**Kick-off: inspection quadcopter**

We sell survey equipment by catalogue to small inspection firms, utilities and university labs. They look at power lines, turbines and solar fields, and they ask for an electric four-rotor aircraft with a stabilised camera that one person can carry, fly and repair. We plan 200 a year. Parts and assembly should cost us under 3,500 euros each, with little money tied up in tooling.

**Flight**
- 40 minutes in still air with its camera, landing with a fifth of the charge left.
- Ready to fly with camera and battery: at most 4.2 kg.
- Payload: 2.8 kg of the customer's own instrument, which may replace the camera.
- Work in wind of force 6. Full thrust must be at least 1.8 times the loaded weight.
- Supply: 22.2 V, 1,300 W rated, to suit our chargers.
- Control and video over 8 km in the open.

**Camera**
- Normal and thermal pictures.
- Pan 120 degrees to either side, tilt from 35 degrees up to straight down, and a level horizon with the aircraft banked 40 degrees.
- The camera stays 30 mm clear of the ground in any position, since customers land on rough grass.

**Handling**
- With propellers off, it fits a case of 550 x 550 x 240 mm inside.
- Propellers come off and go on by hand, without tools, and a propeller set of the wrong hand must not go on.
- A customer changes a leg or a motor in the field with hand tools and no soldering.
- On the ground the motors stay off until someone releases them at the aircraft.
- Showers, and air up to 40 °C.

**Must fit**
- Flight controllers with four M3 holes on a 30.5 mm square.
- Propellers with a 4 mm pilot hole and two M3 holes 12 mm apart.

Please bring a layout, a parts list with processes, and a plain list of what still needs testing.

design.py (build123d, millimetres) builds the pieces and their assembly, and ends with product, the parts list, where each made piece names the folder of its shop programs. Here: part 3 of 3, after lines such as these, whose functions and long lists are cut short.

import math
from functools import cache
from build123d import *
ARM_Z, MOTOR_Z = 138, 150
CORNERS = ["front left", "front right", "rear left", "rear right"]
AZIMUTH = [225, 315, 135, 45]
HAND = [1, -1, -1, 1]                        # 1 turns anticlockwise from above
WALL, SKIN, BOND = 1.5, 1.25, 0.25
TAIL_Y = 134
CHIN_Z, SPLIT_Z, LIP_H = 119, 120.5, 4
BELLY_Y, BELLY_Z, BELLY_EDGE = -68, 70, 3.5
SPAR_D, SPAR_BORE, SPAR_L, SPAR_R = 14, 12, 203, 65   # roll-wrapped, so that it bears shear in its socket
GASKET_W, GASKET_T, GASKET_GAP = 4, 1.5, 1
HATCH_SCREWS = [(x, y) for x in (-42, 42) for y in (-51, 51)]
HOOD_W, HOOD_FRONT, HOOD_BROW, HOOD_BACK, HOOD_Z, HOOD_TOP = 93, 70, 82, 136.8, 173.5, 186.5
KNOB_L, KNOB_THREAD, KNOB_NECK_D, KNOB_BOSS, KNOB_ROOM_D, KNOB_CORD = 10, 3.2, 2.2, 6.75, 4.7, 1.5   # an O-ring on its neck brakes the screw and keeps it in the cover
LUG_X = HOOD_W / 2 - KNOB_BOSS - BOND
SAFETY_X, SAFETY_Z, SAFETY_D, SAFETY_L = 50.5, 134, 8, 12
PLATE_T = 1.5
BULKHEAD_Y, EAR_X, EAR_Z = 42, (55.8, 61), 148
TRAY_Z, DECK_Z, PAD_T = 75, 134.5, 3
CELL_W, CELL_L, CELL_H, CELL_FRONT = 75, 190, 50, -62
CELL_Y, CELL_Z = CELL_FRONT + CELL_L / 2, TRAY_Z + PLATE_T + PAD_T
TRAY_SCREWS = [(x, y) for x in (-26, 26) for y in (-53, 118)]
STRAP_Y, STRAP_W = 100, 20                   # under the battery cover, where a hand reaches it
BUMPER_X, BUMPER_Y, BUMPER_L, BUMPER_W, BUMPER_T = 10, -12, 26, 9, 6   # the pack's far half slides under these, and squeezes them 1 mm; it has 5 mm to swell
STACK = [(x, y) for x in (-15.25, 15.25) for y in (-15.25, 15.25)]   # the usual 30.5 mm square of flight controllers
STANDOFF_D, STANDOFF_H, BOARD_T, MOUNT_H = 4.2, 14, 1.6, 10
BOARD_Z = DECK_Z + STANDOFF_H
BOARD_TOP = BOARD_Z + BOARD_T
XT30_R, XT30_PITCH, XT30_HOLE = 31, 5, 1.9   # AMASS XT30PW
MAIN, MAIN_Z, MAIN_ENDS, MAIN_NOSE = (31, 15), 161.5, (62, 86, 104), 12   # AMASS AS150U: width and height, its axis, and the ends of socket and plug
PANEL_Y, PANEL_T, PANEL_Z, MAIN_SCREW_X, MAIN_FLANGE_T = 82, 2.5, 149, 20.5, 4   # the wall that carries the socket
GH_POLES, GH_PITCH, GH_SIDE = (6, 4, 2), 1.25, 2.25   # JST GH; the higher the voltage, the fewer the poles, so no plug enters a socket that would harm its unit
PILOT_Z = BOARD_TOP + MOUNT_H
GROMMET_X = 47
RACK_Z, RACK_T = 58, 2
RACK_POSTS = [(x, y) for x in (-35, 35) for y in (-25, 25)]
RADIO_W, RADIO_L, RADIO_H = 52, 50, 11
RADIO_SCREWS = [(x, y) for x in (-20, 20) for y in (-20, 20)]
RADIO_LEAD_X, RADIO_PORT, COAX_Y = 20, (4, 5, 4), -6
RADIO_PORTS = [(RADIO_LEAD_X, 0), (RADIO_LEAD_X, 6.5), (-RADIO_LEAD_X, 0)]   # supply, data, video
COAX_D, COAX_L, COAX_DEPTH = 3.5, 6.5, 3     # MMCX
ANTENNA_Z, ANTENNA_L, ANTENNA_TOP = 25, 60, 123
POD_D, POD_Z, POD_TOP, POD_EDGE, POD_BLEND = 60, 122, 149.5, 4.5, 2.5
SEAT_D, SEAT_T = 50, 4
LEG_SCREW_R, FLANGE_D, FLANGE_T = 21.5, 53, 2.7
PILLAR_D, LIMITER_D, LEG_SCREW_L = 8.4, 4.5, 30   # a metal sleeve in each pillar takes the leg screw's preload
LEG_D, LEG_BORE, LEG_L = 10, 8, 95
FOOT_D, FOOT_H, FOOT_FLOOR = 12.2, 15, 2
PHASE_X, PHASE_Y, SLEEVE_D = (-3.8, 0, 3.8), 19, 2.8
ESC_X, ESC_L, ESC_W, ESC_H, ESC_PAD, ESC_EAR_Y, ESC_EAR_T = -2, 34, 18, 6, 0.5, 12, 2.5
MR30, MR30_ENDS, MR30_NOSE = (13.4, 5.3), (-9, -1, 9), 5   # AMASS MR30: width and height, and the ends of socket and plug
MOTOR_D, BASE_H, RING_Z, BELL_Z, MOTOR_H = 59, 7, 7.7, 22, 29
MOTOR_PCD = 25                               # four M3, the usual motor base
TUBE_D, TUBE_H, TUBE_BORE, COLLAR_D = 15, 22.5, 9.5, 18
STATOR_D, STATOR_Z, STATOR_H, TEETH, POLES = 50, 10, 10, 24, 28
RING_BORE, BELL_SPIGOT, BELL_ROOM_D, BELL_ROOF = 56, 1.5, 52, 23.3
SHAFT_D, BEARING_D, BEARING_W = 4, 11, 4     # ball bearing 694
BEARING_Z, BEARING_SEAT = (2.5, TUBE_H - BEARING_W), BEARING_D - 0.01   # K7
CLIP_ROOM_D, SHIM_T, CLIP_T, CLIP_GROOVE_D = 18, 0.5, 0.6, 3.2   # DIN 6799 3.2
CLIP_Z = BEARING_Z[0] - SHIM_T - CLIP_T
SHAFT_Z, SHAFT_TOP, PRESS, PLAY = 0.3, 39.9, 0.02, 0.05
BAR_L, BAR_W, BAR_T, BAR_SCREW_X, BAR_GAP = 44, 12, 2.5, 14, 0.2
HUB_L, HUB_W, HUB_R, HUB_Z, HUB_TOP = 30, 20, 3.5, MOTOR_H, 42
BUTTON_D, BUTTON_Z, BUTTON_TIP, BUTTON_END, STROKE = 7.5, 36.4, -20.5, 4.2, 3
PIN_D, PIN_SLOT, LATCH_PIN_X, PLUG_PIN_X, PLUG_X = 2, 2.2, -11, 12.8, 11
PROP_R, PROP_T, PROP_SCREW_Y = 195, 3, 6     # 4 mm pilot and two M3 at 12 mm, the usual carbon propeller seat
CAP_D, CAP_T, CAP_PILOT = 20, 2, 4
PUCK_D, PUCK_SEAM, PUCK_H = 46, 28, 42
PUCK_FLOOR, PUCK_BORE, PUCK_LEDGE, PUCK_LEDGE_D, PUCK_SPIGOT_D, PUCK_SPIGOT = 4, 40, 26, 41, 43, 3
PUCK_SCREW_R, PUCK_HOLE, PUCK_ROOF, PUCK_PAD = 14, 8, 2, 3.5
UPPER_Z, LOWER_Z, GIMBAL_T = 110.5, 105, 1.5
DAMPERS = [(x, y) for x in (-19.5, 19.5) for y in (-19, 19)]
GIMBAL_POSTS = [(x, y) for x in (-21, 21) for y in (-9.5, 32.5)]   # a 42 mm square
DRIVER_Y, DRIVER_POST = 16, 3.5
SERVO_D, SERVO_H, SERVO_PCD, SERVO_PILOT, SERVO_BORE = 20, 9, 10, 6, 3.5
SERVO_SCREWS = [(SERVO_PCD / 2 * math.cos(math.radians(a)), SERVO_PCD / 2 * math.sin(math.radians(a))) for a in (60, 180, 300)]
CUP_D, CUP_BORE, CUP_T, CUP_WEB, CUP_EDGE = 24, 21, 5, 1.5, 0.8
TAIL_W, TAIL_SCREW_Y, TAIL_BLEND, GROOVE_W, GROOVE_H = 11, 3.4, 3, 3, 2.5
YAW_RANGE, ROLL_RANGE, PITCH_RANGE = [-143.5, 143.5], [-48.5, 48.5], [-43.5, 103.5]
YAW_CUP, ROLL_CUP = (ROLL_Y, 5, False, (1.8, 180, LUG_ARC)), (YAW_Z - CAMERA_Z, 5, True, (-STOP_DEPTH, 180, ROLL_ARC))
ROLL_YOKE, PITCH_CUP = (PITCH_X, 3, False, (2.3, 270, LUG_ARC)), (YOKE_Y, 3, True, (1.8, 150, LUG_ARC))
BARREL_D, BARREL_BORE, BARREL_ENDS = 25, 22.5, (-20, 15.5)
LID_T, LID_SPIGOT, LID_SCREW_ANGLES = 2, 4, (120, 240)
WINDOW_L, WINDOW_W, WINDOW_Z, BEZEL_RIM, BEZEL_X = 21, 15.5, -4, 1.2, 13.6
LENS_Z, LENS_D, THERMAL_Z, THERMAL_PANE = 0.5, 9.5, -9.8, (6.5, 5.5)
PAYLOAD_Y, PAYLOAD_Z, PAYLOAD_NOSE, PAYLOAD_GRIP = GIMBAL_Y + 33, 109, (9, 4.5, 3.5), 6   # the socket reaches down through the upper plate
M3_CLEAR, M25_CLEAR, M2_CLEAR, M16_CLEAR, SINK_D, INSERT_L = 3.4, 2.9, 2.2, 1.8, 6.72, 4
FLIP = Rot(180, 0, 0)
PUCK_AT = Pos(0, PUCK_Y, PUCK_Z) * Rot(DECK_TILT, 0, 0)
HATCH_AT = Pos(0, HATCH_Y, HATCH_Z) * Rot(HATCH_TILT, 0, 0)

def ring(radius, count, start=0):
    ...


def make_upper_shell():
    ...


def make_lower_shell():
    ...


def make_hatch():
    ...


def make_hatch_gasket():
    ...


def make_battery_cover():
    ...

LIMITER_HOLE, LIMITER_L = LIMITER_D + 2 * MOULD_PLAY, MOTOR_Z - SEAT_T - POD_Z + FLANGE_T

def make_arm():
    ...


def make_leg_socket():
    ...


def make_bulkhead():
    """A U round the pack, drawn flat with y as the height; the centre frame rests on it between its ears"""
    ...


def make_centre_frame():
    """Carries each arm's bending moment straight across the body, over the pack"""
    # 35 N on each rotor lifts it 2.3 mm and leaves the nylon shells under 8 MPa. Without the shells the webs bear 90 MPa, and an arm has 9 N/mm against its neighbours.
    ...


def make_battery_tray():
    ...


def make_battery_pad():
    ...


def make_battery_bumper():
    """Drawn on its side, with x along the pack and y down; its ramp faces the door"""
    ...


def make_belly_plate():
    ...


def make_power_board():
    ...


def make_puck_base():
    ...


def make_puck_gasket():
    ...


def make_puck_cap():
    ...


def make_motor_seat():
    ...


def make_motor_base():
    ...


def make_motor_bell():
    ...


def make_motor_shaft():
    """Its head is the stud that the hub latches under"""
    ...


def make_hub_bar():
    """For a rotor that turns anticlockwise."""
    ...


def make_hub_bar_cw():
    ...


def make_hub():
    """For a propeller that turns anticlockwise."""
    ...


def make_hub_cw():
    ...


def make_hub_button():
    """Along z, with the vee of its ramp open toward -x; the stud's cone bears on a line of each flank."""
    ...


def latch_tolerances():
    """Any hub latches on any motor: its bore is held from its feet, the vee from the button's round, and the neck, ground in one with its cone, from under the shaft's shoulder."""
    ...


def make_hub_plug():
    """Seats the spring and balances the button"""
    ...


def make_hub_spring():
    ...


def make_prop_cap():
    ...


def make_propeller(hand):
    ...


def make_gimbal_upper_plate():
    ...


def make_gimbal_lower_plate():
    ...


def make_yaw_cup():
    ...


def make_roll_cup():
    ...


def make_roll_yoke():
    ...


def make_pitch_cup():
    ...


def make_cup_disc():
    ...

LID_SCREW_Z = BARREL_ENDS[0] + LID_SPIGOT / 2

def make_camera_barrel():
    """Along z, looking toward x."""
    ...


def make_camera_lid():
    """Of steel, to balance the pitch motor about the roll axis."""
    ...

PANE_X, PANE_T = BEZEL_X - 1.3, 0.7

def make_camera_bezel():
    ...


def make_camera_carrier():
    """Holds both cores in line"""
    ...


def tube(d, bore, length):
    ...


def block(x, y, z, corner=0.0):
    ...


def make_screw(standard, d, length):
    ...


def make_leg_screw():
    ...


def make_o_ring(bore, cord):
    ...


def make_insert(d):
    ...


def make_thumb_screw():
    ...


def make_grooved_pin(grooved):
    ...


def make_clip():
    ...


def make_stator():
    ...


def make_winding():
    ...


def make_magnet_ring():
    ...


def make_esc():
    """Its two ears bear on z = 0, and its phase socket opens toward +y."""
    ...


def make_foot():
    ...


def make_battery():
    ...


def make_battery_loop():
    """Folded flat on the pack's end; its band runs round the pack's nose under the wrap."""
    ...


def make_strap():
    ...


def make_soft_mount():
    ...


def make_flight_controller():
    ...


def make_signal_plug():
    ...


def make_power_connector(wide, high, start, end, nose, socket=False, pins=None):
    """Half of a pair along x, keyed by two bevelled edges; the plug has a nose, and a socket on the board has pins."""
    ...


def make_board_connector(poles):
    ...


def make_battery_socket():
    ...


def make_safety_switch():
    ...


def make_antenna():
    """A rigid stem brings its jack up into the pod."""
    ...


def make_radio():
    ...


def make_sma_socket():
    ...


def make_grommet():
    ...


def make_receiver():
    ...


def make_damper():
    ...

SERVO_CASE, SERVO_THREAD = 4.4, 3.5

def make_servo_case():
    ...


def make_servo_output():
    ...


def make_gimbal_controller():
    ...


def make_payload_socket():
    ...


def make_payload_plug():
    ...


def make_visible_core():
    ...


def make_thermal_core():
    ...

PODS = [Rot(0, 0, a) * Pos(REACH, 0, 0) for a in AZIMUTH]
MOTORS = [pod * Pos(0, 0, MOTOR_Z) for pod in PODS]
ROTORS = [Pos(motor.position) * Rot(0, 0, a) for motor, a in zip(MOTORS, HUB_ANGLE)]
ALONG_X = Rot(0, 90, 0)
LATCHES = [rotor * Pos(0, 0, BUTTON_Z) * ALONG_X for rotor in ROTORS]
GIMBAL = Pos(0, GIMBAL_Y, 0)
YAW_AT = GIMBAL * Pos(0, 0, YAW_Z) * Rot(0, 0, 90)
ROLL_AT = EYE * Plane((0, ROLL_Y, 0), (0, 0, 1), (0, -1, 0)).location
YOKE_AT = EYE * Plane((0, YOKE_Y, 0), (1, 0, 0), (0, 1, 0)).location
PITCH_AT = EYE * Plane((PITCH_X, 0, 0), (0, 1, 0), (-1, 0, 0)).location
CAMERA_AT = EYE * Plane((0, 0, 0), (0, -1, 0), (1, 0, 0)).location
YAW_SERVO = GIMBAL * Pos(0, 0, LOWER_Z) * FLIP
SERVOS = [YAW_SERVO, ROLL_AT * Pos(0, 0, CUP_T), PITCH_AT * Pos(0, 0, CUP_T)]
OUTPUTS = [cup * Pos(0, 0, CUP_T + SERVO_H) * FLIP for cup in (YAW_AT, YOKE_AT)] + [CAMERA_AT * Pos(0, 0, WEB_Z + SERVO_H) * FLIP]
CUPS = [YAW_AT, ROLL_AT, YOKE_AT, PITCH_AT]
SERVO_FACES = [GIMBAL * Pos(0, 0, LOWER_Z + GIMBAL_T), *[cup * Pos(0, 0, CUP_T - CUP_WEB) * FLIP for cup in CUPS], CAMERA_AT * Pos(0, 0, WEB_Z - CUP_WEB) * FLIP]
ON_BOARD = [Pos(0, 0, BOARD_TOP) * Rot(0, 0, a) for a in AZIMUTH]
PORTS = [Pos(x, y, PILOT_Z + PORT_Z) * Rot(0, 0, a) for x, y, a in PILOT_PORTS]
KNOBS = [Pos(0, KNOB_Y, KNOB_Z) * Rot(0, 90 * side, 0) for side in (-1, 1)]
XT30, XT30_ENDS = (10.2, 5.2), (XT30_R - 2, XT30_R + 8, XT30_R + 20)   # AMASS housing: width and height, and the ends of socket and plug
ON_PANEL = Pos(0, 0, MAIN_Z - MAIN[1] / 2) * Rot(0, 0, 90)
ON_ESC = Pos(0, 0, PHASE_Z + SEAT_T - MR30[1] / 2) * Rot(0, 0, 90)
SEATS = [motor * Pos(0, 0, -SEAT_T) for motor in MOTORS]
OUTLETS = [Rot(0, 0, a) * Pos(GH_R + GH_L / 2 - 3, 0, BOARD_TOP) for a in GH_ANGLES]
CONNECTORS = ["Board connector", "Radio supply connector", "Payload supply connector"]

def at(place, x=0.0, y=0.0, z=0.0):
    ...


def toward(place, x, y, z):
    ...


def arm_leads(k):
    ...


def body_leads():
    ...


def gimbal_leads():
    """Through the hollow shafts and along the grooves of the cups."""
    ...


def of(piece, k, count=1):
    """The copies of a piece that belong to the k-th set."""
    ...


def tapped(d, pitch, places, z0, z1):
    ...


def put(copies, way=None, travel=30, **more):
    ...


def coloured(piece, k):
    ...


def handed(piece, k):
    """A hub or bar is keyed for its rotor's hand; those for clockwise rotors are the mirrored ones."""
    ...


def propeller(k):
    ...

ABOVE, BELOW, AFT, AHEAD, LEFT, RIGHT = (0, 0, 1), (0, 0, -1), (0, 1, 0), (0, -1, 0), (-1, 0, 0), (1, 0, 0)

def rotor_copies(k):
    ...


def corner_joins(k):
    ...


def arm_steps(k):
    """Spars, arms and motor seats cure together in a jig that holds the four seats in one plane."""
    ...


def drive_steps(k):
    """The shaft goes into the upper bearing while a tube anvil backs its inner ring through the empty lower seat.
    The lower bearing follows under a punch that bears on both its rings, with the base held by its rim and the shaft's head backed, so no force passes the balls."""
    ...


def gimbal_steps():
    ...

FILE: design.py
def order():
    radial = lambda k, r: toward(ON_BOARD[k], r, 0, 0)
    puck_up, hatch_up = toward(PUCK_AT, 0, 0, 1), toward(HATCH_AT, 0, 0, 1)
    return [
        put("Lower shell-1"), put(of("Insert M3", 0, 8) + of("Insert M2.5", 0, 4), ABOVE, 60), put(of("Grommet", 0, 2), BELOW, 8), put("Payload socket-1", ABOVE, 15),
        put(of("Bulkhead", 0, 2), ABOVE, 60),
        {"group": "tray", "steps": [put("Battery tray-1"), put("Battery pad-1", ABOVE, 5), put("Strap-1", in_place="threaded")]}, put("@tray", ABOVE, 80), put(of("Tray screw", 0, 4), ABOVE, 60),
        {"group": "centre", "steps": [put("Centre frame-1"), put(of("Standoff", 0, 4), BELOW, 10), put(of("Battery bumper", 0, 2), BELOW, 10)]}, put("@centre", ABOVE, 25),
        {"group": "puck", "steps": [put("Puck base-1"), put("Satellite receiver-1", puck_up, 20), put("Puck cap-1", puck_up, 15)]},
        {"group": "top", "steps": [put("Upper shell-1"), put(of("Insert M2.5", 1, 4), hatch_up, 10), put("Insert M3-9", LEFT, 10), put("Insert M3-10", RIGHT, 10), put("Safety switch-1", AFT, 15)]},
        put("@top", ABOVE, 50), put("Puck gasket-1", puck_up, 10), put("@puck", puck_up, 10), put(of("Puck screw", 0, 3), [-c for c in puck_up], 55),
        *[step for steps in (arm_steps, drive_steps) for k in range(4) for step in steps(k)],
        {"group": "power", "steps": [put("Power board-1"), put([*of("Arm socket", 0, 4), *[f"{name}-1" for name in CONNECTORS]], ABOVE, 10)]},
        put("Battery socket-1", path=[[0, -45, 0], [0, 0, 30]]), put(of("Socket screw", 0, 2), AFT, 60), put("@power", ABOVE, 45), put(of("Soft mount", 0, 4), ABOVE, 40),
        *[put(f"Arm plug-{k + 1}", path=[radial(k, 6.5), [0, 0, 5.5], radial(k, -12), [0, 0, 30]]) for k in range(4)],
        {"group": "pilot", "steps": [put("Flight controller-1"), *[put(f"Signal plug-{i + 1}", toward(port, 1, 0, 0), 6) for i, port in enumerate(PORTS)]]},
        put("@pilot", ABOVE, 30), put(of("Pilot screw", 0, 4), ABOVE, 30),
        {"group": "radio", "steps": [put("Belly plate-1"), put(["Radio-1", "Radio socket-1"], BELOW, 10), put(of("Radio screw", 0, 4), ABOVE, 10), put(of("Radio plug", 0, 3) + of("Antenna plug", 1, 2), ABOVE, 10)]},
        put(of("Belly post", 0, 4), BELOW, 10), put("@radio", BELOW, 20), put(of("Belly screw", 0, 4), BELOW, 25),
        *gimbal_steps(),
        put(["Battery-1", "Battery loop-1"], AFT, 210), put("Battery plug-1", AFT, 70),
        put("Hatch gasket-1", hatch_up, 10), put("Hatch-1", hatch_up, 15), put(of("Hatch screw", 0, 4), hatch_up, 15),
        {"group": "cover", "steps": [put("Battery cover-1"), put("Screw ring-1", RIGHT, 10), put("Screw ring-2", LEFT, 10)]},
        put("@cover", ABOVE, 115), put("Thumb screw-1", LEFT, 12), put("Thumb screw-2", RIGHT, 12),
        *[step for k in range(4) for step in (put(propeller(k), ABOVE, 15), put(coloured("cap", k), ABOVE, 8), put(of("Propeller screw", k, 2), ABOVE, 14))]]


def made(name, material, finish, folder=None):
    return {name: {"folder": folder or name.lower().replace(" ", "_"), "material": material, "finish": finish}}


def bought(name, what, finish=None, material=None, grams=None, **more):
    return {name: {"bought": what, **{k: v for k, v in dict(finish=finish, material=material, grams=grams).items() if v}, **more}}


ALLOY, GLOSS, MATT, BLACK, RED = "aluminium 6061-T6", "#1c1e23 paint", "#1d1d1f plastic", "#18181b anodised aluminium", "#d8222a anodised aluminium"
LAMINATE, MOTOR_KIT = "phenolic laminate", "frameless outrunner motor 5010, 24N28P, 380 rpm/V, 22 V 325 W, 30 A peak"
GIMBAL_MOTOR = "gimbal motor 1604, 12 V 2 W, hollow shaft, two bearings, magnetic encoder and driver on a four-wire bus"
PACK = "high-energy lithium pouch pack 6S 22.2 V 17 Ah, 85 A continuous, 135 A for 10 s, with balancing, protection, thermistor, data lead and pull loop"
SCREWS = {"Speed controller screw": ("ISO7045", 2, 6), "Motor screw": ("ISO10642", 3, 10), "Bar screw": ("ISO10642", 3, 8), "Propeller screw": ("ISO7380", 3, 10), "Tray screw": ("ISO7380", 3, 5),
          "Socket screw": ("ISO7380", 3, 6), "Pilot screw": ("ISO7380", 3, 5), "Puck screw": ("ISO7380", 3, 8), "Belly screw": ("ISO7380", 3, 16), "Radio screw": ("ISO7380", 3, 6),
          "Hatch screw": ("ISO7380", 2.5, 6), "Gimbal screw": ("ISO7380", 2.5, 14), "Gimbal motor screw": ("ISO7045", 2, 4), "Controller screw": ("ISO7045", 2, 4),
          "Tail screw": ("ISO7045", 2, 8), "Lid screw": ("ISO7045", 1.6, 4)}

if __name__ == "__main__":
    screw = {name: make_screw(*size) for name, size in SCREWS.items()}
    arm, leg_socket, foot, seat, esc, bulkhead = make_arm(), make_leg_socket(), make_foot(), make_motor_seat(), make_esc(), make_bulkhead()
    base, bell, shaft, stator, winding, magnets, clip = make_motor_base(), make_motor_bell(), make_motor_shaft(), make_stator(), make_winding(), make_magnet_ring(), make_clip()
    bar, hub, bar_cw, hub_cw = make_hub_bar(), make_hub(), make_hub_bar_cw(), make_hub_cw()
    cap, button, plug, spring = make_prop_cap(), make_hub_button(), make_hub_plug(), make_hub_spring()
    ccw, cw = make_propeller(1), make_propeller(-1)
    spar, leg, antenna = tube(SPAR_D, SPAR_BORE, SPAR_L), tube(LEG_D, LEG_BORE, LEG_L), make_antenna()
    leg_screw, limiter, coax_plug = make_leg_screw(), tube(LIMITER_D, 3.2, LIMITER_L), tube(COAX_D + PRESS, 0, COAX_L)
    outer, inner, shim, wave = tube(BEARING_D, 6.4, BEARING_W), tube(6.3, SHAFT_D, BEARING_W), tube(6, SHAFT_D + 0.1, SHIM_T), tube(6.2, SHAFT_D + 0.2, BELL_ROOF - TUBE_H)
    latch_pin, plug_pin, bumper, radio_plug = make_grooved_pin(HUB_W / 3), make_grooved_pin(HUB_W - 2), make_battery_bumper(), block(RADIO_PORT[0], RADIO_PORT[1] + PRESS, RADIO_PORT[2] + 1)
    pad, insert3, insert25, standoff, mount, grommet = block(30, ESC_W - 2, ESC_PAD), make_insert(3), make_insert(2.5), tube(STANDOFF_D, 3, STANDOFF_H), make_soft_mount(), make_grommet()
    xt30_socket, xt30_plug = make_power_connector(*XT30, *XT30_ENDS[:2], 6, True, (XT30_R, XT30_PITCH, XT30_HOLE)), make_power_connector(*XT30, *XT30_ENDS[1:], 6)
    signal_plug, thumb, o_ring = make_signal_plug(), make_thumb_screw(), make_o_ring(2, KNOB_CORD)
    phase_plug = make_power_connector(*MR30, *MR30_ENDS[1:], MR30_NOSE)
    sleeve, liner = tube(SLEEVE_D + 0.1, 2, 7), tube(SERVO_BORE + PRESS, SERVO_BORE - 0.45, SERVO_H + 3)
    belly_post, gimbal_post = tube(6, 3.2, BELLY_Z - RACK_Z - RACK_T), tube(5, 2.7, CHIN_Z - UPPER_Z - GIMBAL_T)
    damper, case, output, disc = make_damper(), make_servo_case(), make_servo_output(), make_cup_disc()
    assembly = Compound(children=[
        Location() * make_lower_shell(),  # Lower shell-1
        Location() * make_upper_shell(),  # Upper shell-1
        HATCH_AT * make_hatch(),  # Hatch-1
        HATCH_AT * make_hatch_gasket(),  # Hatch gasket-1
        *[HATCH_AT * Pos(x, y, 2) * screw["Hatch screw"] for x, y in HATCH_SCREWS],  # Hatch screw
        Location() * make_battery_cover(),  # Battery cover-1
        *[knob * Pos(0, 0, HOOD_W / 2) * thumb for knob in KNOBS],  # Thumb screw
        *[Pos(x, y, TRAY_Z) * insert3 for x, y in TRAY_SCREWS + RACK_POSTS],  # Insert M3
        *[knob * Pos(0, 0, LUG_X) * insert3 for knob in KNOBS],  # Insert M3
        *[knob * Pos(0, 0, HOOD_W / 2 - WALL - KNOB_CORD / 2) * o_ring for knob in KNOBS],  # Screw ring
        Pos(SAFETY_X, TAIL_Y, SAFETY_Z) * Rot(-90, 0, 0) * make_safety_switch(),  # Safety switch-1
        *[GIMBAL * Pos(x, y, SPLIT_Z + INSERT_L) * insert25 for x, y in GIMBAL_POSTS],  # Insert M2.5
        *[HATCH_AT * Pos(x, y) * insert25 for x, y in HATCH_SCREWS],  # Insert M2.5
        *[Pos(0, y + PLATE_T / 2) * Rot(90, 0, 0) * bulkhead for y in (-BULKHEAD_Y, BULKHEAD_Y)],  # Bulkhead
        Location() * make_centre_frame(),  # Centre frame-1
        Pos(0, 0, TRAY_Z) * make_battery_tray(),  # Battery tray-1
        *[Pos(x, y, TRAY_Z + PLATE_T) * screw["Tray screw"] for x, y in TRAY_SCREWS],  # Tray screw
        Pos(0, 0, TRAY_Z + PLATE_T) * make_battery_pad(),  # Battery pad-1
        Pos(0, CELL_Y, CELL_Z) * make_battery(),  # Battery-1
        Pos(0, CELL_FRONT + CELL_L, CELL_Z + CELL_H / 2) * make_battery_loop(),  # Battery loop-1
        Pos(0, STRAP_Y, TRAY_Z) * make_strap(),  # Strap-1
        *[Plane((x + BUMPER_W / 2, BUMPER_Y, DECK_Z), (0, 1, 0), (-1, 0, 0)).location * bumper for x in (-BUMPER_X, BUMPER_X)],  # Battery bumper
        *[Pos(x, y, DECK_Z) * standoff for x, y in STACK],  # Standoff
        Pos(0, 0, BOARD_Z) * make_power_board(),  # Power board-1
        *[place * xt30_socket for place in ON_BOARD],  # Arm socket
        *[place * xt30_plug for place in ON_BOARD],  # Arm plug
        ON_PANEL * make_battery_socket(),  # Battery socket-1
        *[Pos(x, PANEL_Y + PANEL_T, MAIN_Z) * Rot(-90, 0, 0) * screw["Socket screw"] for x in (-MAIN_SCREW_X, MAIN_SCREW_X)],  # Socket screw
        ON_PANEL * make_power_connector(*MAIN, *MAIN_ENDS[1:], MAIN_NOSE),  # Battery plug-1
        OUTLETS[0] * make_board_connector(GH_POLES[0]),  # Board connector-1
        OUTLETS[1] * make_board_connector(GH_POLES[1]),  # Radio supply connector-1
        OUTLETS[2] * make_board_connector(GH_POLES[2]),  # Payload supply connector-1
        *[Pos(x, y, BOARD_TOP) * mount for x, y in STACK],  # Soft mount
        Pos(0, 0, PILOT_Z) * make_flight_controller(),  # Flight controller-1
        *[Pos(x, y, PILOT_Z + BOARD_T) * screw["Pilot screw"] for x, y in STACK],  # Pilot screw
        *[port * signal_plug for port in PORTS],  # Signal plug
        PUCK_AT * Pos(0, 0, -GASKET_GAP) * make_puck_gasket(),  # Puck gasket-1
        PUCK_AT * make_puck_base(),  # Puck base-1
        PUCK_AT * Pos(0, 0, PUCK_SEAM) * make_puck_cap(),  # Puck cap-1
        PUCK_AT * Pos(0, 0, PUCK_LEDGE) * make_receiver(),  # Satellite receiver-1
        *[PUCK_AT * Pos(x, y, -PUCK_PAD) * FLIP * screw["Puck screw"] for x, y in ring(PUCK_SCREW_R, 3, 270)],  # Puck screw
        *[Pos(x, 0, BELLY_Z) * grommet for x in (-GROMMET_X, GROMMET_X)],  # Grommet
        Pos(0, 0, RACK_Z) * make_belly_plate(),  # Belly plate-1
        *[Pos(x, y, RACK_Z + RACK_T) * belly_post for x, y in RACK_POSTS],  # Belly post
        *[Pos(x, y, RACK_Z) * FLIP * screw["Belly screw"] for x, y in RACK_POSTS],  # Belly screw
        Pos(0, 0, RACK_Z) * make_radio(),  # Radio-1
        Pos(RADIO_W / 2, -16, RACK_Z - 3.5) * ALONG_X * make_sma_socket(),  # Radio socket-1
        *[Pos(x, y, RACK_Z - RADIO_PORT[2]) * radio_plug for x, y in RADIO_PORTS],  # Radio plug
        *[Pos(x, y, RACK_Z + RACK_T) * screw["Radio screw"] for x, y in RADIO_SCREWS],  # Radio screw

        *[Rot(0, 0, a) * Pos(SPAR_R, 0, ARM_Z) * ALONG_X * spar for a in AZIMUTH],  # Spar
        *[pod * Pos(0, 0, ARM_Z) * arm for pod in PODS],  # Arm
        *[pod * Pos(0, 0, POD_Z) * leg_socket for pod in PODS],  # Leg socket
        *[pod * Pos(0, 0, FOOT_FLOOR) * leg for pod in PODS],  # Leg tube
        *[pod * foot for pod in PODS],  # Foot
        *[pod * Pos(0, 0, ANTENNA_Z) * antenna for pod in PODS[:2]],  # Antenna
        *[pod * Pos(0, 0, ANTENNA_TOP - COAX_DEPTH) * coax_plug for pod in PODS[:2]],  # Antenna plug
        *[Pos(x, COAX_Y, RACK_Z - COAX_DEPTH) * coax_plug for x in (-RADIO_LEAD_X, RADIO_LEAD_X)],  # Antenna plug
        *[pod * Pos(x, y, POD_Z - FLANGE_T) * limiter for pod in PODS for x, y in ring(LEG_SCREW_R, 3)],  # Leg sleeve
        *[pod * Pos(x, y, POD_Z - FLANGE_T) * FLIP * leg_screw for pod in PODS for x, y in ring(LEG_SCREW_R, 3)],  # Leg screw
        *[place * seat for place in SEATS],  # Motor seat
        *[motor * Pos(x, y, -SEAT_T) * FLIP * screw["Motor screw"] for motor in MOTORS for x, y in ring(MOTOR_PCD / 2, 4, 45)],  # Motor screw
        *[place * Pos(ESC_X, 0, -ESC_PAD) * pad for place in SEATS],  # Thermal pad
        *[place * esc for place in SEATS],  # Speed controller
        *[place * Pos(0, y, -ESC_EAR_T) * FLIP * screw["Speed controller screw"] for place in SEATS for y in (-ESC_EAR_Y, ESC_EAR_Y)],  # Speed controller screw
        *[place * ON_ESC * phase_plug for place in SEATS],  # Phase plug
        *[motor * base for motor in MOTORS],  # Motor base
        *[motor * Pos(x, PHASE_Y, -3) * sleeve for motor in MOTORS for x in PHASE_X],  # Lead sleeve
        *[motor * Pos(0, 0, STATOR_Z) * stator for motor in MOTORS],  # Stator core
        *[motor * Pos(0, 0, STATOR_Z) * winding for motor in MOTORS],  # Winding
        *[motor * Pos(0, 0, z) * outer for motor in MOTORS for z in BEARING_Z],  # Bearing outer ring
        *[rotor * Pos(0, 0, z) * inner for rotor in ROTORS for z in BEARING_Z],  # Bearing inner ring
        *[rotor * Pos(0, 0, CLIP_Z + CLIP_T) * shim for rotor in ROTORS],  # Shim
        *[rotor * Pos(0, 0, TUBE_H) * wave for rotor in ROTORS],  # Wave washer
        *[rotor * Pos(0, 0, CLIP_Z) * clip for rotor in ROTORS],  # Shaft clip
        *[rotor * shaft for rotor in ROTORS],  # Motor shaft
        *[rotor * bell for rotor in ROTORS],  # Motor bell
        *[rotor * magnets for rotor in ROTORS],  # Magnet ring
        ROTORS[0] * Pos(0, 0, MOTOR_H) * bar,  # Red hub bar-1
        ROTORS[1] * Pos(0, 0, MOTOR_H) * bar_cw,  # Red hub bar CW-1
        ROTORS[2] * Pos(0, 0, MOTOR_H) * bar_cw,  # Black hub bar CW-1
        ROTORS[3] * Pos(0, 0, MOTOR_H) * bar,  # Black hub bar-1
        *[rotor * Pos(x, 0, MOTOR_H + BAR_T) * screw["Bar screw"] for rotor in ROTORS for x in (-BAR_SCREW_X, BAR_SCREW_X)],  # Bar screw
        ROTORS[0] * hub,  # Red hub-1
        ROTORS[1] * hub_cw,  # Red hub CW-1
        ROTORS[2] * hub_cw,  # Black hub CW-1
        ROTORS[3] * hub,  # Black hub-1
        *[latch * button for latch in LATCHES],  # Hub button
        *[latch * Pos(0, 0, BUTTON_END) * spring for latch in LATCHES],  # Hub spring
        *[latch * plug for latch in LATCHES],  # Hub plug
        *[latch * Pos(0, HUB_W / 2, LATCH_PIN_X) * Rot(90, 0, 0) * latch_pin for latch in LATCHES],  # Latch pin
        *[latch * Pos(0, HUB_W / 2, PLUG_PIN_X) * Rot(90, 0, 0) * plug_pin for latch in LATCHES],  # Plug pin
        *[rotor * Pos(0, 0, HUB_TOP) * ccw for rotor, hand in zip(ROTORS, HAND) if hand > 0],  # Propeller CCW
        *[rotor * Pos(0, 0, HUB_TOP) * cw for rotor, hand in zip(ROTORS, HAND) if hand < 0],  # Propeller CW
        *[rotor * Pos(0, 0, HUB_TOP + PROP_T) * cap for rotor in ROTORS[:2]],  # Red cap
        *[rotor * Pos(0, 0, HUB_TOP + PROP_T) * cap for rotor in ROTORS[2:]],  # Black cap
        *[rotor * Pos(0, y, HUB_TOP + PROP_T + CAP_T) * screw["Propeller screw"] for rotor in ROTORS for y in (-PROP_SCREW_Y, PROP_SCREW_Y)],  # Propeller screw
        Pos(0, PAYLOAD_Y, SPLIT_Z) * make_payload_socket(),  # Payload socket-1
        Pos(0, PAYLOAD_Y, PAYLOAD_Z) * make_payload_plug(),  # Payload plug-1
        *[GIMBAL * Pos(x, y, UPPER_Z + GIMBAL_T) * gimbal_post for x, y in GIMBAL_POSTS],  # Gimbal post
        *[GIMBAL * Pos(x, y, UPPER_Z) * FLIP * screw["Gimbal screw"] for x, y in GIMBAL_POSTS],  # Gimbal screw
        GIMBAL * Pos(0, 0, UPPER_Z) * make_gimbal_upper_plate(),  # Gimbal upper plate-1
        *[GIMBAL * Pos(x, y, (UPPER_Z + LOWER_Z + GIMBAL_T) / 2) * damper for x, y in DAMPERS],  # Damper
        GIMBAL * Pos(0, 0, LOWER_Z) * make_gimbal_lower_plate(),  # Gimbal lower plate-1
        GIMBAL * Pos(0, 0, LOWER_Z + GIMBAL_T) * make_gimbal_controller(),  # Gimbal controller-1
        *[GIMBAL * Pos(0, y, LOWER_Z) * FLIP * screw["Controller screw"] for y in (-DRIVER_Y, DRIVER_Y)],  # Controller screw
        *[place * case for place in SERVOS],  # Gimbal motor case
        *[place * output for place in OUTPUTS],  # Gimbal motor output
        *[place * Pos(0, 0, -1.5) * liner for place in OUTPUTS],  # Shaft liner
        *[face * Pos(x, y) * screw["Gimbal motor screw"] for face in SERVO_FACES for x, y in SERVO_SCREWS],  # Gimbal motor screw
        YAW_AT * make_yaw_cup(),  # Yaw cup-1
        ROLL_AT * make_roll_cup(),  # Roll cup-1
        YOKE_AT * make_roll_yoke(),  # Roll yoke-1
        PITCH_AT * make_pitch_cup(),  # Pitch cup-1
        *[cup * disc for cup in CUPS],  # Cup disc
        *[cup * Pos(tail - CUP_T / 2, y, CUP_T) * screw["Tail screw"] for cup, tail in ((YAW_AT, YAW_CUP[0]), (YOKE_AT, ROLL_YOKE[0])) for y in (-TAIL_SCREW_Y, TAIL_SCREW_Y)],  # Tail screw
        CAMERA_AT * make_camera_barrel(),  # Camera barrel-1
        CAMERA_AT * make_camera_lid(),  # Camera lid-1
        *[CAMERA_AT * Rot(0, 0, a) * Pos(BARREL_D / 2, 0, LID_SCREW_Z) * ALONG_X * screw["Lid screw"] for a in LID_SCREW_ANGLES],  # Lid screw
        CAMERA_AT * make_camera_carrier(),  # Camera carrier-1
        CAMERA_AT * Pos(0, 0, LENS_Z) * make_visible_core(),  # Visible core-1
        CAMERA_AT * Pos(0, 0, THERMAL_Z) * make_thermal_core(),  # Thermal core-1
        CAMERA_AT * make_camera_bezel(),  # Camera bezel-1
        CAMERA_AT * Pos(PANE_X, 0, LENS_Z) * ALONG_X * tube(LENS_D, 0, PANE_T),  # Lens glass-1
        CAMERA_AT * Pos(PANE_X, 0, THERMAL_Z) * ALONG_X * block(*THERMAL_PANE, PANE_T),  # Thermal window-1
    ])

    pieces = {}
    for entry in [
        *[made(name, "PA12", GLOSS) for name in ("Upper shell", "Lower shell", "Hatch", "Battery cover")],
        made("Arm", "PA6-GF30", GLOSS), made("Leg socket", "PA6-GF30", MATT),
        *[made(name, "PA12", MATT) for name in ("Camera bezel", "Camera carrier")],
        *[made(name, LAMINATE, MATT) for name in ("Bulkhead", "Battery tray", "Belly plate")],
        *[made(name, "foam", "black foam") for name in ("Hatch gasket", "Puck gasket", "Battery pad", "Battery bumper")],
        *[made(name, ALLOY, BLACK) for name in ("Motor base", "Motor bell", "Motor seat", "Puck base", "Gimbal lower plate", "Yaw cup", "Roll cup", "Roll yoke", "Pitch cup", "Cup disc", "Camera barrel", "Centre frame")],
        *[made(f"{colour} {name}", ALLOY, finish, folder) for colour, finish in (("Red", RED), ("Black", BLACK))
          for name, folder in (("hub", "hub"), ("hub CW", "hub_cw"), ("hub bar", "hub_bar"), ("hub bar CW", "hub_bar_cw"), ("cap", "prop_cap"))],
        made("Gimbal upper plate", ALLOY, "aluminium"), made("Hub button", "aluminium 7075-T6", "aluminium"), made("Hub plug", "stainless steel 303", "stainless steel"),
        made("Motor shaft", "stainless steel 420", "stainless steel"), made("Hub spring", "stainless steel 304", "stainless steel"), made("Camera lid", "stainless steel 303", "blackened steel"),
        made("Puck cap", "ASA", MATT), made("Power board", "FR4", "green"),
        *[bought(name, f"{standard} M{d}x{length}", "stainless steel" if name == "Propeller screw" else "blackened steel") for name, (standard, d, length) in SCREWS.items()],
        bought("Insert M3", "INSERT M3x4"), bought("Insert M2.5", "INSERT M2.5x4"), bought("Shaft clip", "DIN6799 3.2"),
        bought("Latch pin", "centre-grooved pin ISO 8742 2 x 20", "stainless steel", "stainless steel 303", 0.5), bought("Plug pin", "grooved pin ISO 8740 2 x 20", "stainless steel", "stainless steel 303", 0.5),
        bought("Thumb screw", "captive knurled thumb screw M3x10, waisted, head 7 x 4", BLACK, ALLOY, 0.5, threads=[{"male": True, "d": 3, "pitch": 0.5, "from": [0, 0, KNOB_THREAD - KNOB_L], "to": [0, 0, -KNOB_L]}]),
        bought("Screw ring", f"ORING 2x{KNOB_CORD}"),
        bought("Leg screw", "flanged button head screw ISO 7380-2 M3x30", "blackened steel", "bolt steel 23MnB4", 1.6, threads=[{"male": True, "d": 3, "pitch": 0.5, "from": [0, 0, 0], "to": [0, 0, -LEG_SCREW_L]}]),
        bought("Leg sleeve", "compression limiter 4.5 x 3.2 x 26.7", "aluminium", ALLOY, 0.55),
        bought("Wave washer", "bearing preload wave washer 4.2 x 6.2, crest to crest, 3 turns of 0.15 strip, free height 1.4, 15 N at 0.8", "stainless steel", "stainless spring steel 301", 0.06),
        bought("Shim", "shim 4 x 6 x 0.5", "stainless steel", "stainless steel 304", 0.06),
        bought("Bearing outer ring", "ball bearing 694ZZ 4x11x4", "steel", "bearing steel 100Cr6", 1.2), bought("Bearing inner ring", "ball bearing 694ZZ 4x11x4", "steel", "bearing steel 100Cr6", 0.5),
        bought("Stator core", MOTOR_KIT, "#4a6a3a paint", "electrical steel M270-35A", 52), bought("Winding", MOTOR_KIT, "copper", "copper", 26), bought("Magnet ring", MOTOR_KIT, "blackened steel", "mild steel S235", 46),
        bought("Propeller CCW", "carbon propeller 15.4 x 5.5 in, anticlockwise", "#666c77 plastic", "carbon fibre", 21), bought("Propeller CW", "carbon propeller 15.4 x 5.5 in, clockwise", "#666c77 plastic", "carbon fibre", 21),
        bought("Spar", "roll-wrapped carbon fibre tube 14 x 12 x 203", MATT, "carbon fibre", 13), bought("Leg tube", "glass fibre tube 10 x 8 x 95", MATT, "glass fibre", 5),
        bought("Foot", "rubber end cap for 10 mm tube", "black rubber", "rubber", 0.9), bought("Antenna", "sleeve dipole antenna 2.4 GHz, with stem and MMCX jack", "black plastic", "ABS", 3.5),
        bought("Antenna plug", "MMCX plug", "brass", "brass C360", 0.3), bought("Phase plug", "MR30 plug, three poles, 30 A peak", "yellow plastic", "PA6", 1.3),
        bought("Speed controller", "brushless speed controller 6S 25 V 40 A, sensorless, potted, with MR30 socket", "black plastic", "FR4", 13), bought("Thermal pad", "thermal pad 30 x 16 x 0.5, adhesive on one side", "grey rubber", "acrylic", 0.5),
        bought("Battery", PACK, "#2c4f8c plastic", "lithium polymer", 1480), bought("Battery loop", PACK, "black fabric", "fabric", 1),
        bought("Strap", "hook-and-loop battery strap 20 x 320", "black fabric", "fabric", 4), bought("Grommet", "rubber grommet 8 x 10 x 1.5", "black rubber", "rubber", 0.2),
        bought("Standoff", f"STANDOFF M3x{STANDOFF_H}"), bought("Safety switch", "safety push button 8 mm, sealed, with red status lamp 3.3 V 20 mA", "#b3201c plastic", "PC", 1.5),
        bought("Soft mount", "rubber vibration mount M3, male and female, 7 x 10", "black rubber", "rubber", 1,
               threads=[{"male": True, "d": 3, "pitch": 0.5, "from": [0, 0, 0], "to": [0, 0, -5.5]}, *tapped(3, 0.5, [(0, 0)], MOUNT_H, MOUNT_H - 4.5)]),
        bought("Flight controller", "flight controller module 5 V 2.5 W, two inertial sensors, barometer under foam, buzzer", "#34363b plastic", "ABS", 28),
        bought("Signal plug", "JST-GH plug", "white plastic", "PA6", 0.2),
        *[bought(name, f"JST-GH {poles}-pin connector, socket with its plug", "white plastic", "PA6", grams) for name, poles, grams in zip(CONNECTORS, GH_POLES, (0.5, 0.4, 0.3))],
        bought("Arm socket", "XT30PW socket, 30 A", "yellow plastic", "PA6", 1.2), bought("Arm plug", "XT30U plug, 30 A", "yellow plastic", "PA6", 1),
        bought("Battery socket", "AS150U panel socket with four signal pins, 70 A continuous, 140 A peak", "black plastic", "PA6", 17,
               threads=[{"male": False, "d": 3, "pitch": 0.5, "from": [PANEL_Y, y, MAIN[1] / 2], "to": [PANEL_Y - MAIN_FLANGE_T, y, MAIN[1] / 2]} for y in (-MAIN_SCREW_X, MAIN_SCREW_X)]),
        bought("Battery plug", "AS150U anti-spark plug with four signal pins, 70 A continuous, 140 A peak", "black plastic", "PA6", 14),
        bought("Satellite receiver", "RTK satellite receiver module 5 V 1 W, with compass and stacked patch antenna", "#b8a27a plastic", "FR4", 42),
        bought("Radio", "video and control radio module 2.4 GHz, 12 V 5 W, 10 km, finned case", BLACK, ALLOY, 55, threads=tapped(3, 0.5, RADIO_SCREWS, 0, -6)),
        bought("Radio socket", "video and control radio module 2.4 GHz, 12 V 5 W, 10 km, finned case", "brass", "brass C360", 0.5),
        bought("Radio plug", "latching plug 4 x 5, keyed", "black plastic", "PA6", 0.2),
        bought("Belly post", "spacer 6 x 3.2 x 10", BLACK, ALLOY, 0.5), bought("Gimbal post", "spacer 5 x 2.7 x 7", BLACK, ALLOY, 0.3),
        bought("Payload socket", "panel socket, 12 poles, keyed", "black plastic", "PA6", 2), bought("Payload plug", "latching angle plug, 12 poles, keyed", "black plastic", "PA6", 0.8),
        bought("Lead sleeve", "silicone cable sleeve 2.9 x 2 x 7", "black rubber", "silicone", 0.03), bought("Shaft liner", "PTFE cable sleeve 3.5 x 3 x 12", "white plastic", "PTFE", 0.05),
        bought("Damper", "silicone gimbal damper ball 11 x 10", "#55575b rubber", "silicone", 0.6),
        bought("Gimbal controller", "three-axis gimbal controller and video encoder module 12 to 26 V 3 W, with the regulators of motors and cores", "black plastic", "FR4", 8, threads=tapped(2, 0.4, [(0, -DRIVER_Y), (0, DRIVER_Y)], 0, DRIVER_POST)),
        bought("Gimbal motor case", GIMBAL_MOTOR, BLACK, ALLOY, 6, threads=tapped(2, 0.4, SERVO_SCREWS, 0, SERVO_THREAD)),
        bought("Gimbal motor output", GIMBAL_MOTOR, BLACK, ALLOY, 5, threads=tapped(2, 0.4, SERVO_SCREWS, SERVO_H, SERVO_H - SERVO_THREAD)),
        bought("Visible core", "4K camera module with inertial sensor, 3.3 V 0.5 W", "#24262b plastic", "PC", 3), bought("Thermal core", "thermal camera module 160 x 120, 3.3 V 0.15 W", "#24262b plastic", "PC", 1),
        bought("Lens glass", "coated glass window 9.5 x 0.7", "clear", "glass", 0.12), bought("Thermal window", "coated germanium window 6.5 x 5.5 x 0.7", "#c8604c plastic", "glass", 0.13),
    ]:
        pieces.update(entry)

    motor_screws = lambda *faces: [c for face in faces for c in of("Gimbal motor screw", face, 3)]
    spin = lambda turns: {f"{corner} rotor": 360 * turns * hand for corner, hand in zip(CORNERS, HAND)}
    product = {
        "name": "Carbon inspection quadcopter",
        "yearly": 200,
        "pieces": pieces,
        "bodies": {
            "frame": ["Lower shell-1"],
            **{f"{corner} rotor": rotor_copies(k) for k, corner in enumerate(CORNERS)},
            **{f"{corner} button": [f"Hub button-{k + 1}", f"Latch pin-{k + 1}"] for k, corner in enumerate(CORNERS)},
            "yaw": ["Yaw cup-1", "Roll cup-1", "Gimbal motor output-1", "Shaft liner-1", "Gimbal motor case-2", "Cup disc-1", "Cup disc-2", *of("Tail screw", 0, 2), *motor_screws(1, 2)],
            "roll": ["Roll yoke-1", "Pitch cup-1", "Gimbal motor output-2", "Shaft liner-2", "Gimbal motor case-3", "Cup disc-3", "Cup disc-4", *of("Tail screw", 1, 2), *motor_screws(3, 4)],
            "camera": ["Camera barrel-1", "Camera lid-1", "Camera carrier-1", "Camera bezel-1", "Visible core-1", "Thermal core-1", "Lens glass-1", "Thermal window-1",
                       "Gimbal motor output-3", "Shaft liner-3", *of("Lid screw", 0, 2), *motor_screws(5)]},
        # Every screw into metal goes in with medium threadlocker, which no join names
        # "tie" is the hook-and-loop strap, and the cups' discs are stuck on with a tape that peels off for service
        "joins": [
            ["Upper shell-1", "Lower shell-1", "glue"], ["Hatch gasket-1", "Upper shell-1", "glue"], ["Puck gasket-1", "Upper shell-1", "glue"],
            ["Battery pad-1", "Battery tray-1", "glue"], *[[c, "Centre frame-1", "glue"] for c in of("Battery bumper", 0, 2)],
            *[[bulkhead, other, "glue"] for bulkhead in of("Bulkhead", 0, 2) for other in ("Lower shell-1", "Upper shell-1", "Centre frame-1")],
            *[[c, "Lower shell-1", "press"] for c in of("Insert M3", 0, 8) + of("Insert M2.5", 0, 4)], *[[c, "Upper shell-1", "press"] for c in of("Insert M2.5", 1, 4)],
            *[[f"Insert M3-{n}", "Upper shell-1", "press"] for n in (9, 10)], ["Safety switch-1", "Upper shell-1", "glue"],
            ["Strap-1", "Battery-1", "tie"], ["Strap-1", "Battery tray-1", "glue"],
            ["Battery plug-1", "Battery socket-1", "press"], *[[f"{name}-1", "Power board-1", "solder"] for name in CONNECTORS],
            *[[c, "Flight controller-1", "press"] for c in of("Signal plug", 0, len(PORTS))], ["Payload socket-1", "Lower shell-1", "glue"], ["Payload plug-1", "Payload socket-1", "press"],
            *[[c, "Radio-1", "press"] for c in of("Radio plug", 0, 3) + of("Antenna plug", 1, 2)], *[[f"Antenna plug-{n}", f"Antenna-{n}", "press"] for n in (1, 2)],
            ["Satellite receiver-1", "Puck base-1", "glue"], ["Puck cap-1", "Puck base-1", "glue"], *[[f"Antenna-{n}", f"Leg tube-{n}", "glue"] for n in (1, 2)],
            *[[f"Cup disc-{n + 1}", cup, "glue"] for n, cup in enumerate(("Yaw cup-1", "Roll cup-1", "Roll yoke-1", "Pitch cup-1"))],
            *[[f"Shaft liner-{n}", f"Gimbal motor output-{n}", "press"] for n in (1, 2, 3)],
            ["Camera carrier-1", "Camera lid-1", "glue"], ["Visible core-1", "Camera carrier-1", "glue"], ["Thermal core-1", "Camera carrier-1", "glue"],
            ["Camera bezel-1", "Camera barrel-1", "glue"], ["Lens glass-1", "Camera bezel-1", "glue"], ["Thermal window-1", "Camera bezel-1", "glue"],
            *[join for k in range(4) for join in corner_joins(k)]],
        "joints": [
            *[{"name": f"{corner} rotor", "type": "hinge", "on": "frame", "moves": f"{corner} rotor", "at": at(MOTORS[k]), "axis": ABOVE} for k, corner in enumerate(CORNERS)],
            *[{"name": f"{corner} button", "type": "slide", "on": f"{corner} rotor", "moves": f"{corner} button", "at": at(LATCHES[k]), "axis": toward(ROTORS[k], 1, 0, 0), "range": [0, STROKE]}
              for k, corner in enumerate(CORNERS)],
            {"name": "gimbal yaw", "type": "hinge", "on": "frame", "moves": "yaw", "at": at(YAW_SERVO), "axis": ABOVE, "range": YAW_RANGE},
            {"name": "gimbal roll", "type": "hinge", "on": "yaw", "moves": "roll", "at": at(SERVOS[1]), "axis": AFT, "range": ROLL_RANGE},
            {"name": "gimbal pitch", "type": "hinge", "on": "roll", "moves": "camera", "at": at(SERVOS[2]), "axis": RIGHT, "range": PITCH_RANGE}],
        "stops": [
            *[{"joint": f"{corner} button", "at": end, "between": pair} for k, corner in enumerate(CORNERS)
              for end, pair in ((0, [f"Hub button-{k + 1}", f"Motor shaft-{k + 1}"]), (STROKE, [f"Latch pin-{k + 1}", handed("hub", k)]))],
            *[{"joint": f"gimbal {axis}", "at": end, "between": pair} for axis, ends, pair in (
                ("yaw", YAW_RANGE, ["Yaw cup-1", "Gimbal lower plate-1"]), ("roll", ROLL_RANGE, ["Roll yoke-1", "Roll cup-1"]), ("pitch", PITCH_RANGE, ["Pitch cup-1", "Camera barrel-1"])) for end in ends]],
        "springs": [{"copy": f"Hub spring-{k + 1}", "from": [f"{corner} button", at(LATCHES[k], z=BUTTON_END)], "to": [f"{corner} rotor", at(LATCHES[k], z=PLUG_X)]} for k, corner in enumerate(CORNERS)],
        # A rotor gives 0.025 N m an ampere. It hovers at 3,450 rpm and 0.19 N m, or at 6.5 kg at 4,600 rpm and 0.34 N m.
        # Its controller is limited to the 30 A of the arm's plug: 0.75 N m, 6,800 rpm and 35 N of thrust.
        # A gimbal motor gives 0.01 N m at its 2 W, and half of that for good at 0.5 W; the balanced camera asks under 0.001 N m.
        "drives": [
            *[{"joint": f"{corner} rotor", "by": [f"Stator core-{k + 1}", f"Magnet ring-{k + 1}"], "rated": 0.48, "peak": 0.75, "speed": 40800} for k, corner in enumerate(CORNERS)],
            *[{"joint": f"gimbal {axis}", "by": [f"Gimbal motor case-{n + 1}", f"Gimbal motor output-{n + 1}"], "rated": 0.005, "peak": 0.01, "speed": 120} for n, axis in enumerate(("yaw", "roll", "pitch"))]],
        "tools": [{"on": "Belly plate-1", "at": [0, 0, RACK_Z - RADIO_H - 5], "payload_kg": 2.8}, {"on": "Camera bezel-1", "at": at(CAMERA_AT, BEZEL_X), "payload_kg": 0}],
        "balances": True,
        # 22.2 V, 59 A rated and 120 A for seconds: pack, 10 AWG leads, AS150U plug (the isolator, in the open under the battery cover), 10 AWG leads, shunts of the power board,
        #   then to each arm an XT30 plug and 16 AWG leads. The pack's own protection opens on a short circuit; the rotors have no fuse, which would drop the aircraft.
        #   The plug's signal pins bring the cells' voltages and temperature to the flight controller, and to the charger.
        #   Each rotor: its 40 A controller in the pod, an MR30 plug with three phase leads, and a signal pair from the flight controller; back-EMF stands for an encoder, and there is no brake.
        # 5 V, 2 A, from a fused converter on the power board, by a 6-pin plug: flight controller, with the pack's voltage and current signals; through it the satellite receiver, compass and safety switch.
        # 12 V, 2 A, from a second one, by a 4-pin plug: the radio alone.
        # 22.2 V through a 1 A fuse of its own and a 2-pin plug: payload socket and gimbal controller, so that a short there leaves flight controller and radio running.
        #   Each gimbal motor has its encoder and driver inside, and takes one strand of four 40 AWG cores: 12 V, ground and a bus pair.
        #   The cameras take four strands of five 44 AWG micro-coaxial cores: ten for video, four for the thermal core, and six for control and supply.
        #   The strands twist freely in the shafts' liners and the cups' wells, between the end stops; soft silicone holds them in the tails' grooves.
        # Data: flight controller to radio and to the payload socket; video from that socket to the radio; a coaxial lead with an MMCX plug at each end to the antenna in each front leg.
        #   Each lead has a plug of its own on the radio, which passes the grommet and the bulkhead's duct.
        # Stop: the lit safety switch on the tail, 55 mm under the blades, holds the speed controllers off until it is pressed, and cuts them when it is pressed again; in the air the pilot's motor cut does.
        # On loss of the link the aircraft keeps flying, returns and lands; without satellites it hovers; on a low pack it lands. Only then does it disarm.
        "cables": [*[c for k in range(4) for c in arm_leads(k)], *body_leads(), *gimbal_leads()],
        "order": order(),
        "show": [
            {"move": {**spin(1), "gimbal pitch": 30}, "seconds": 1},
            {"move": {**spin(4), "gimbal yaw": 70, "gimbal roll": 20}, "seconds": 1.2, "steady": True},
            {"move": {**spin(8), "gimbal yaw": -70, "gimbal roll": -20, "gimbal pitch": -20}, "seconds": 1.6, "steady": True},
            {"move": {**spin(11), "gimbal yaw": 0, "gimbal roll": 0, "gimbal pitch": 90}, "seconds": 1.2, "steady": True},
            {"move": {**spin(12), "gimbal pitch": 0}, "seconds": 1}],
        "carries": [{"on": ["Belly plate-1"], "newtons": 28}],
        "tolerances": latch_tolerances(),
        "spec": {"grams": 3400, "volts": 22.2, "watts": 1300,
                 "loads": [{"on": "Belly plate-1", "newtons": 60, "way": BELOW}, {"on": "Battery tray-1", "newtons": 58, "way": BELOW}]},
    }
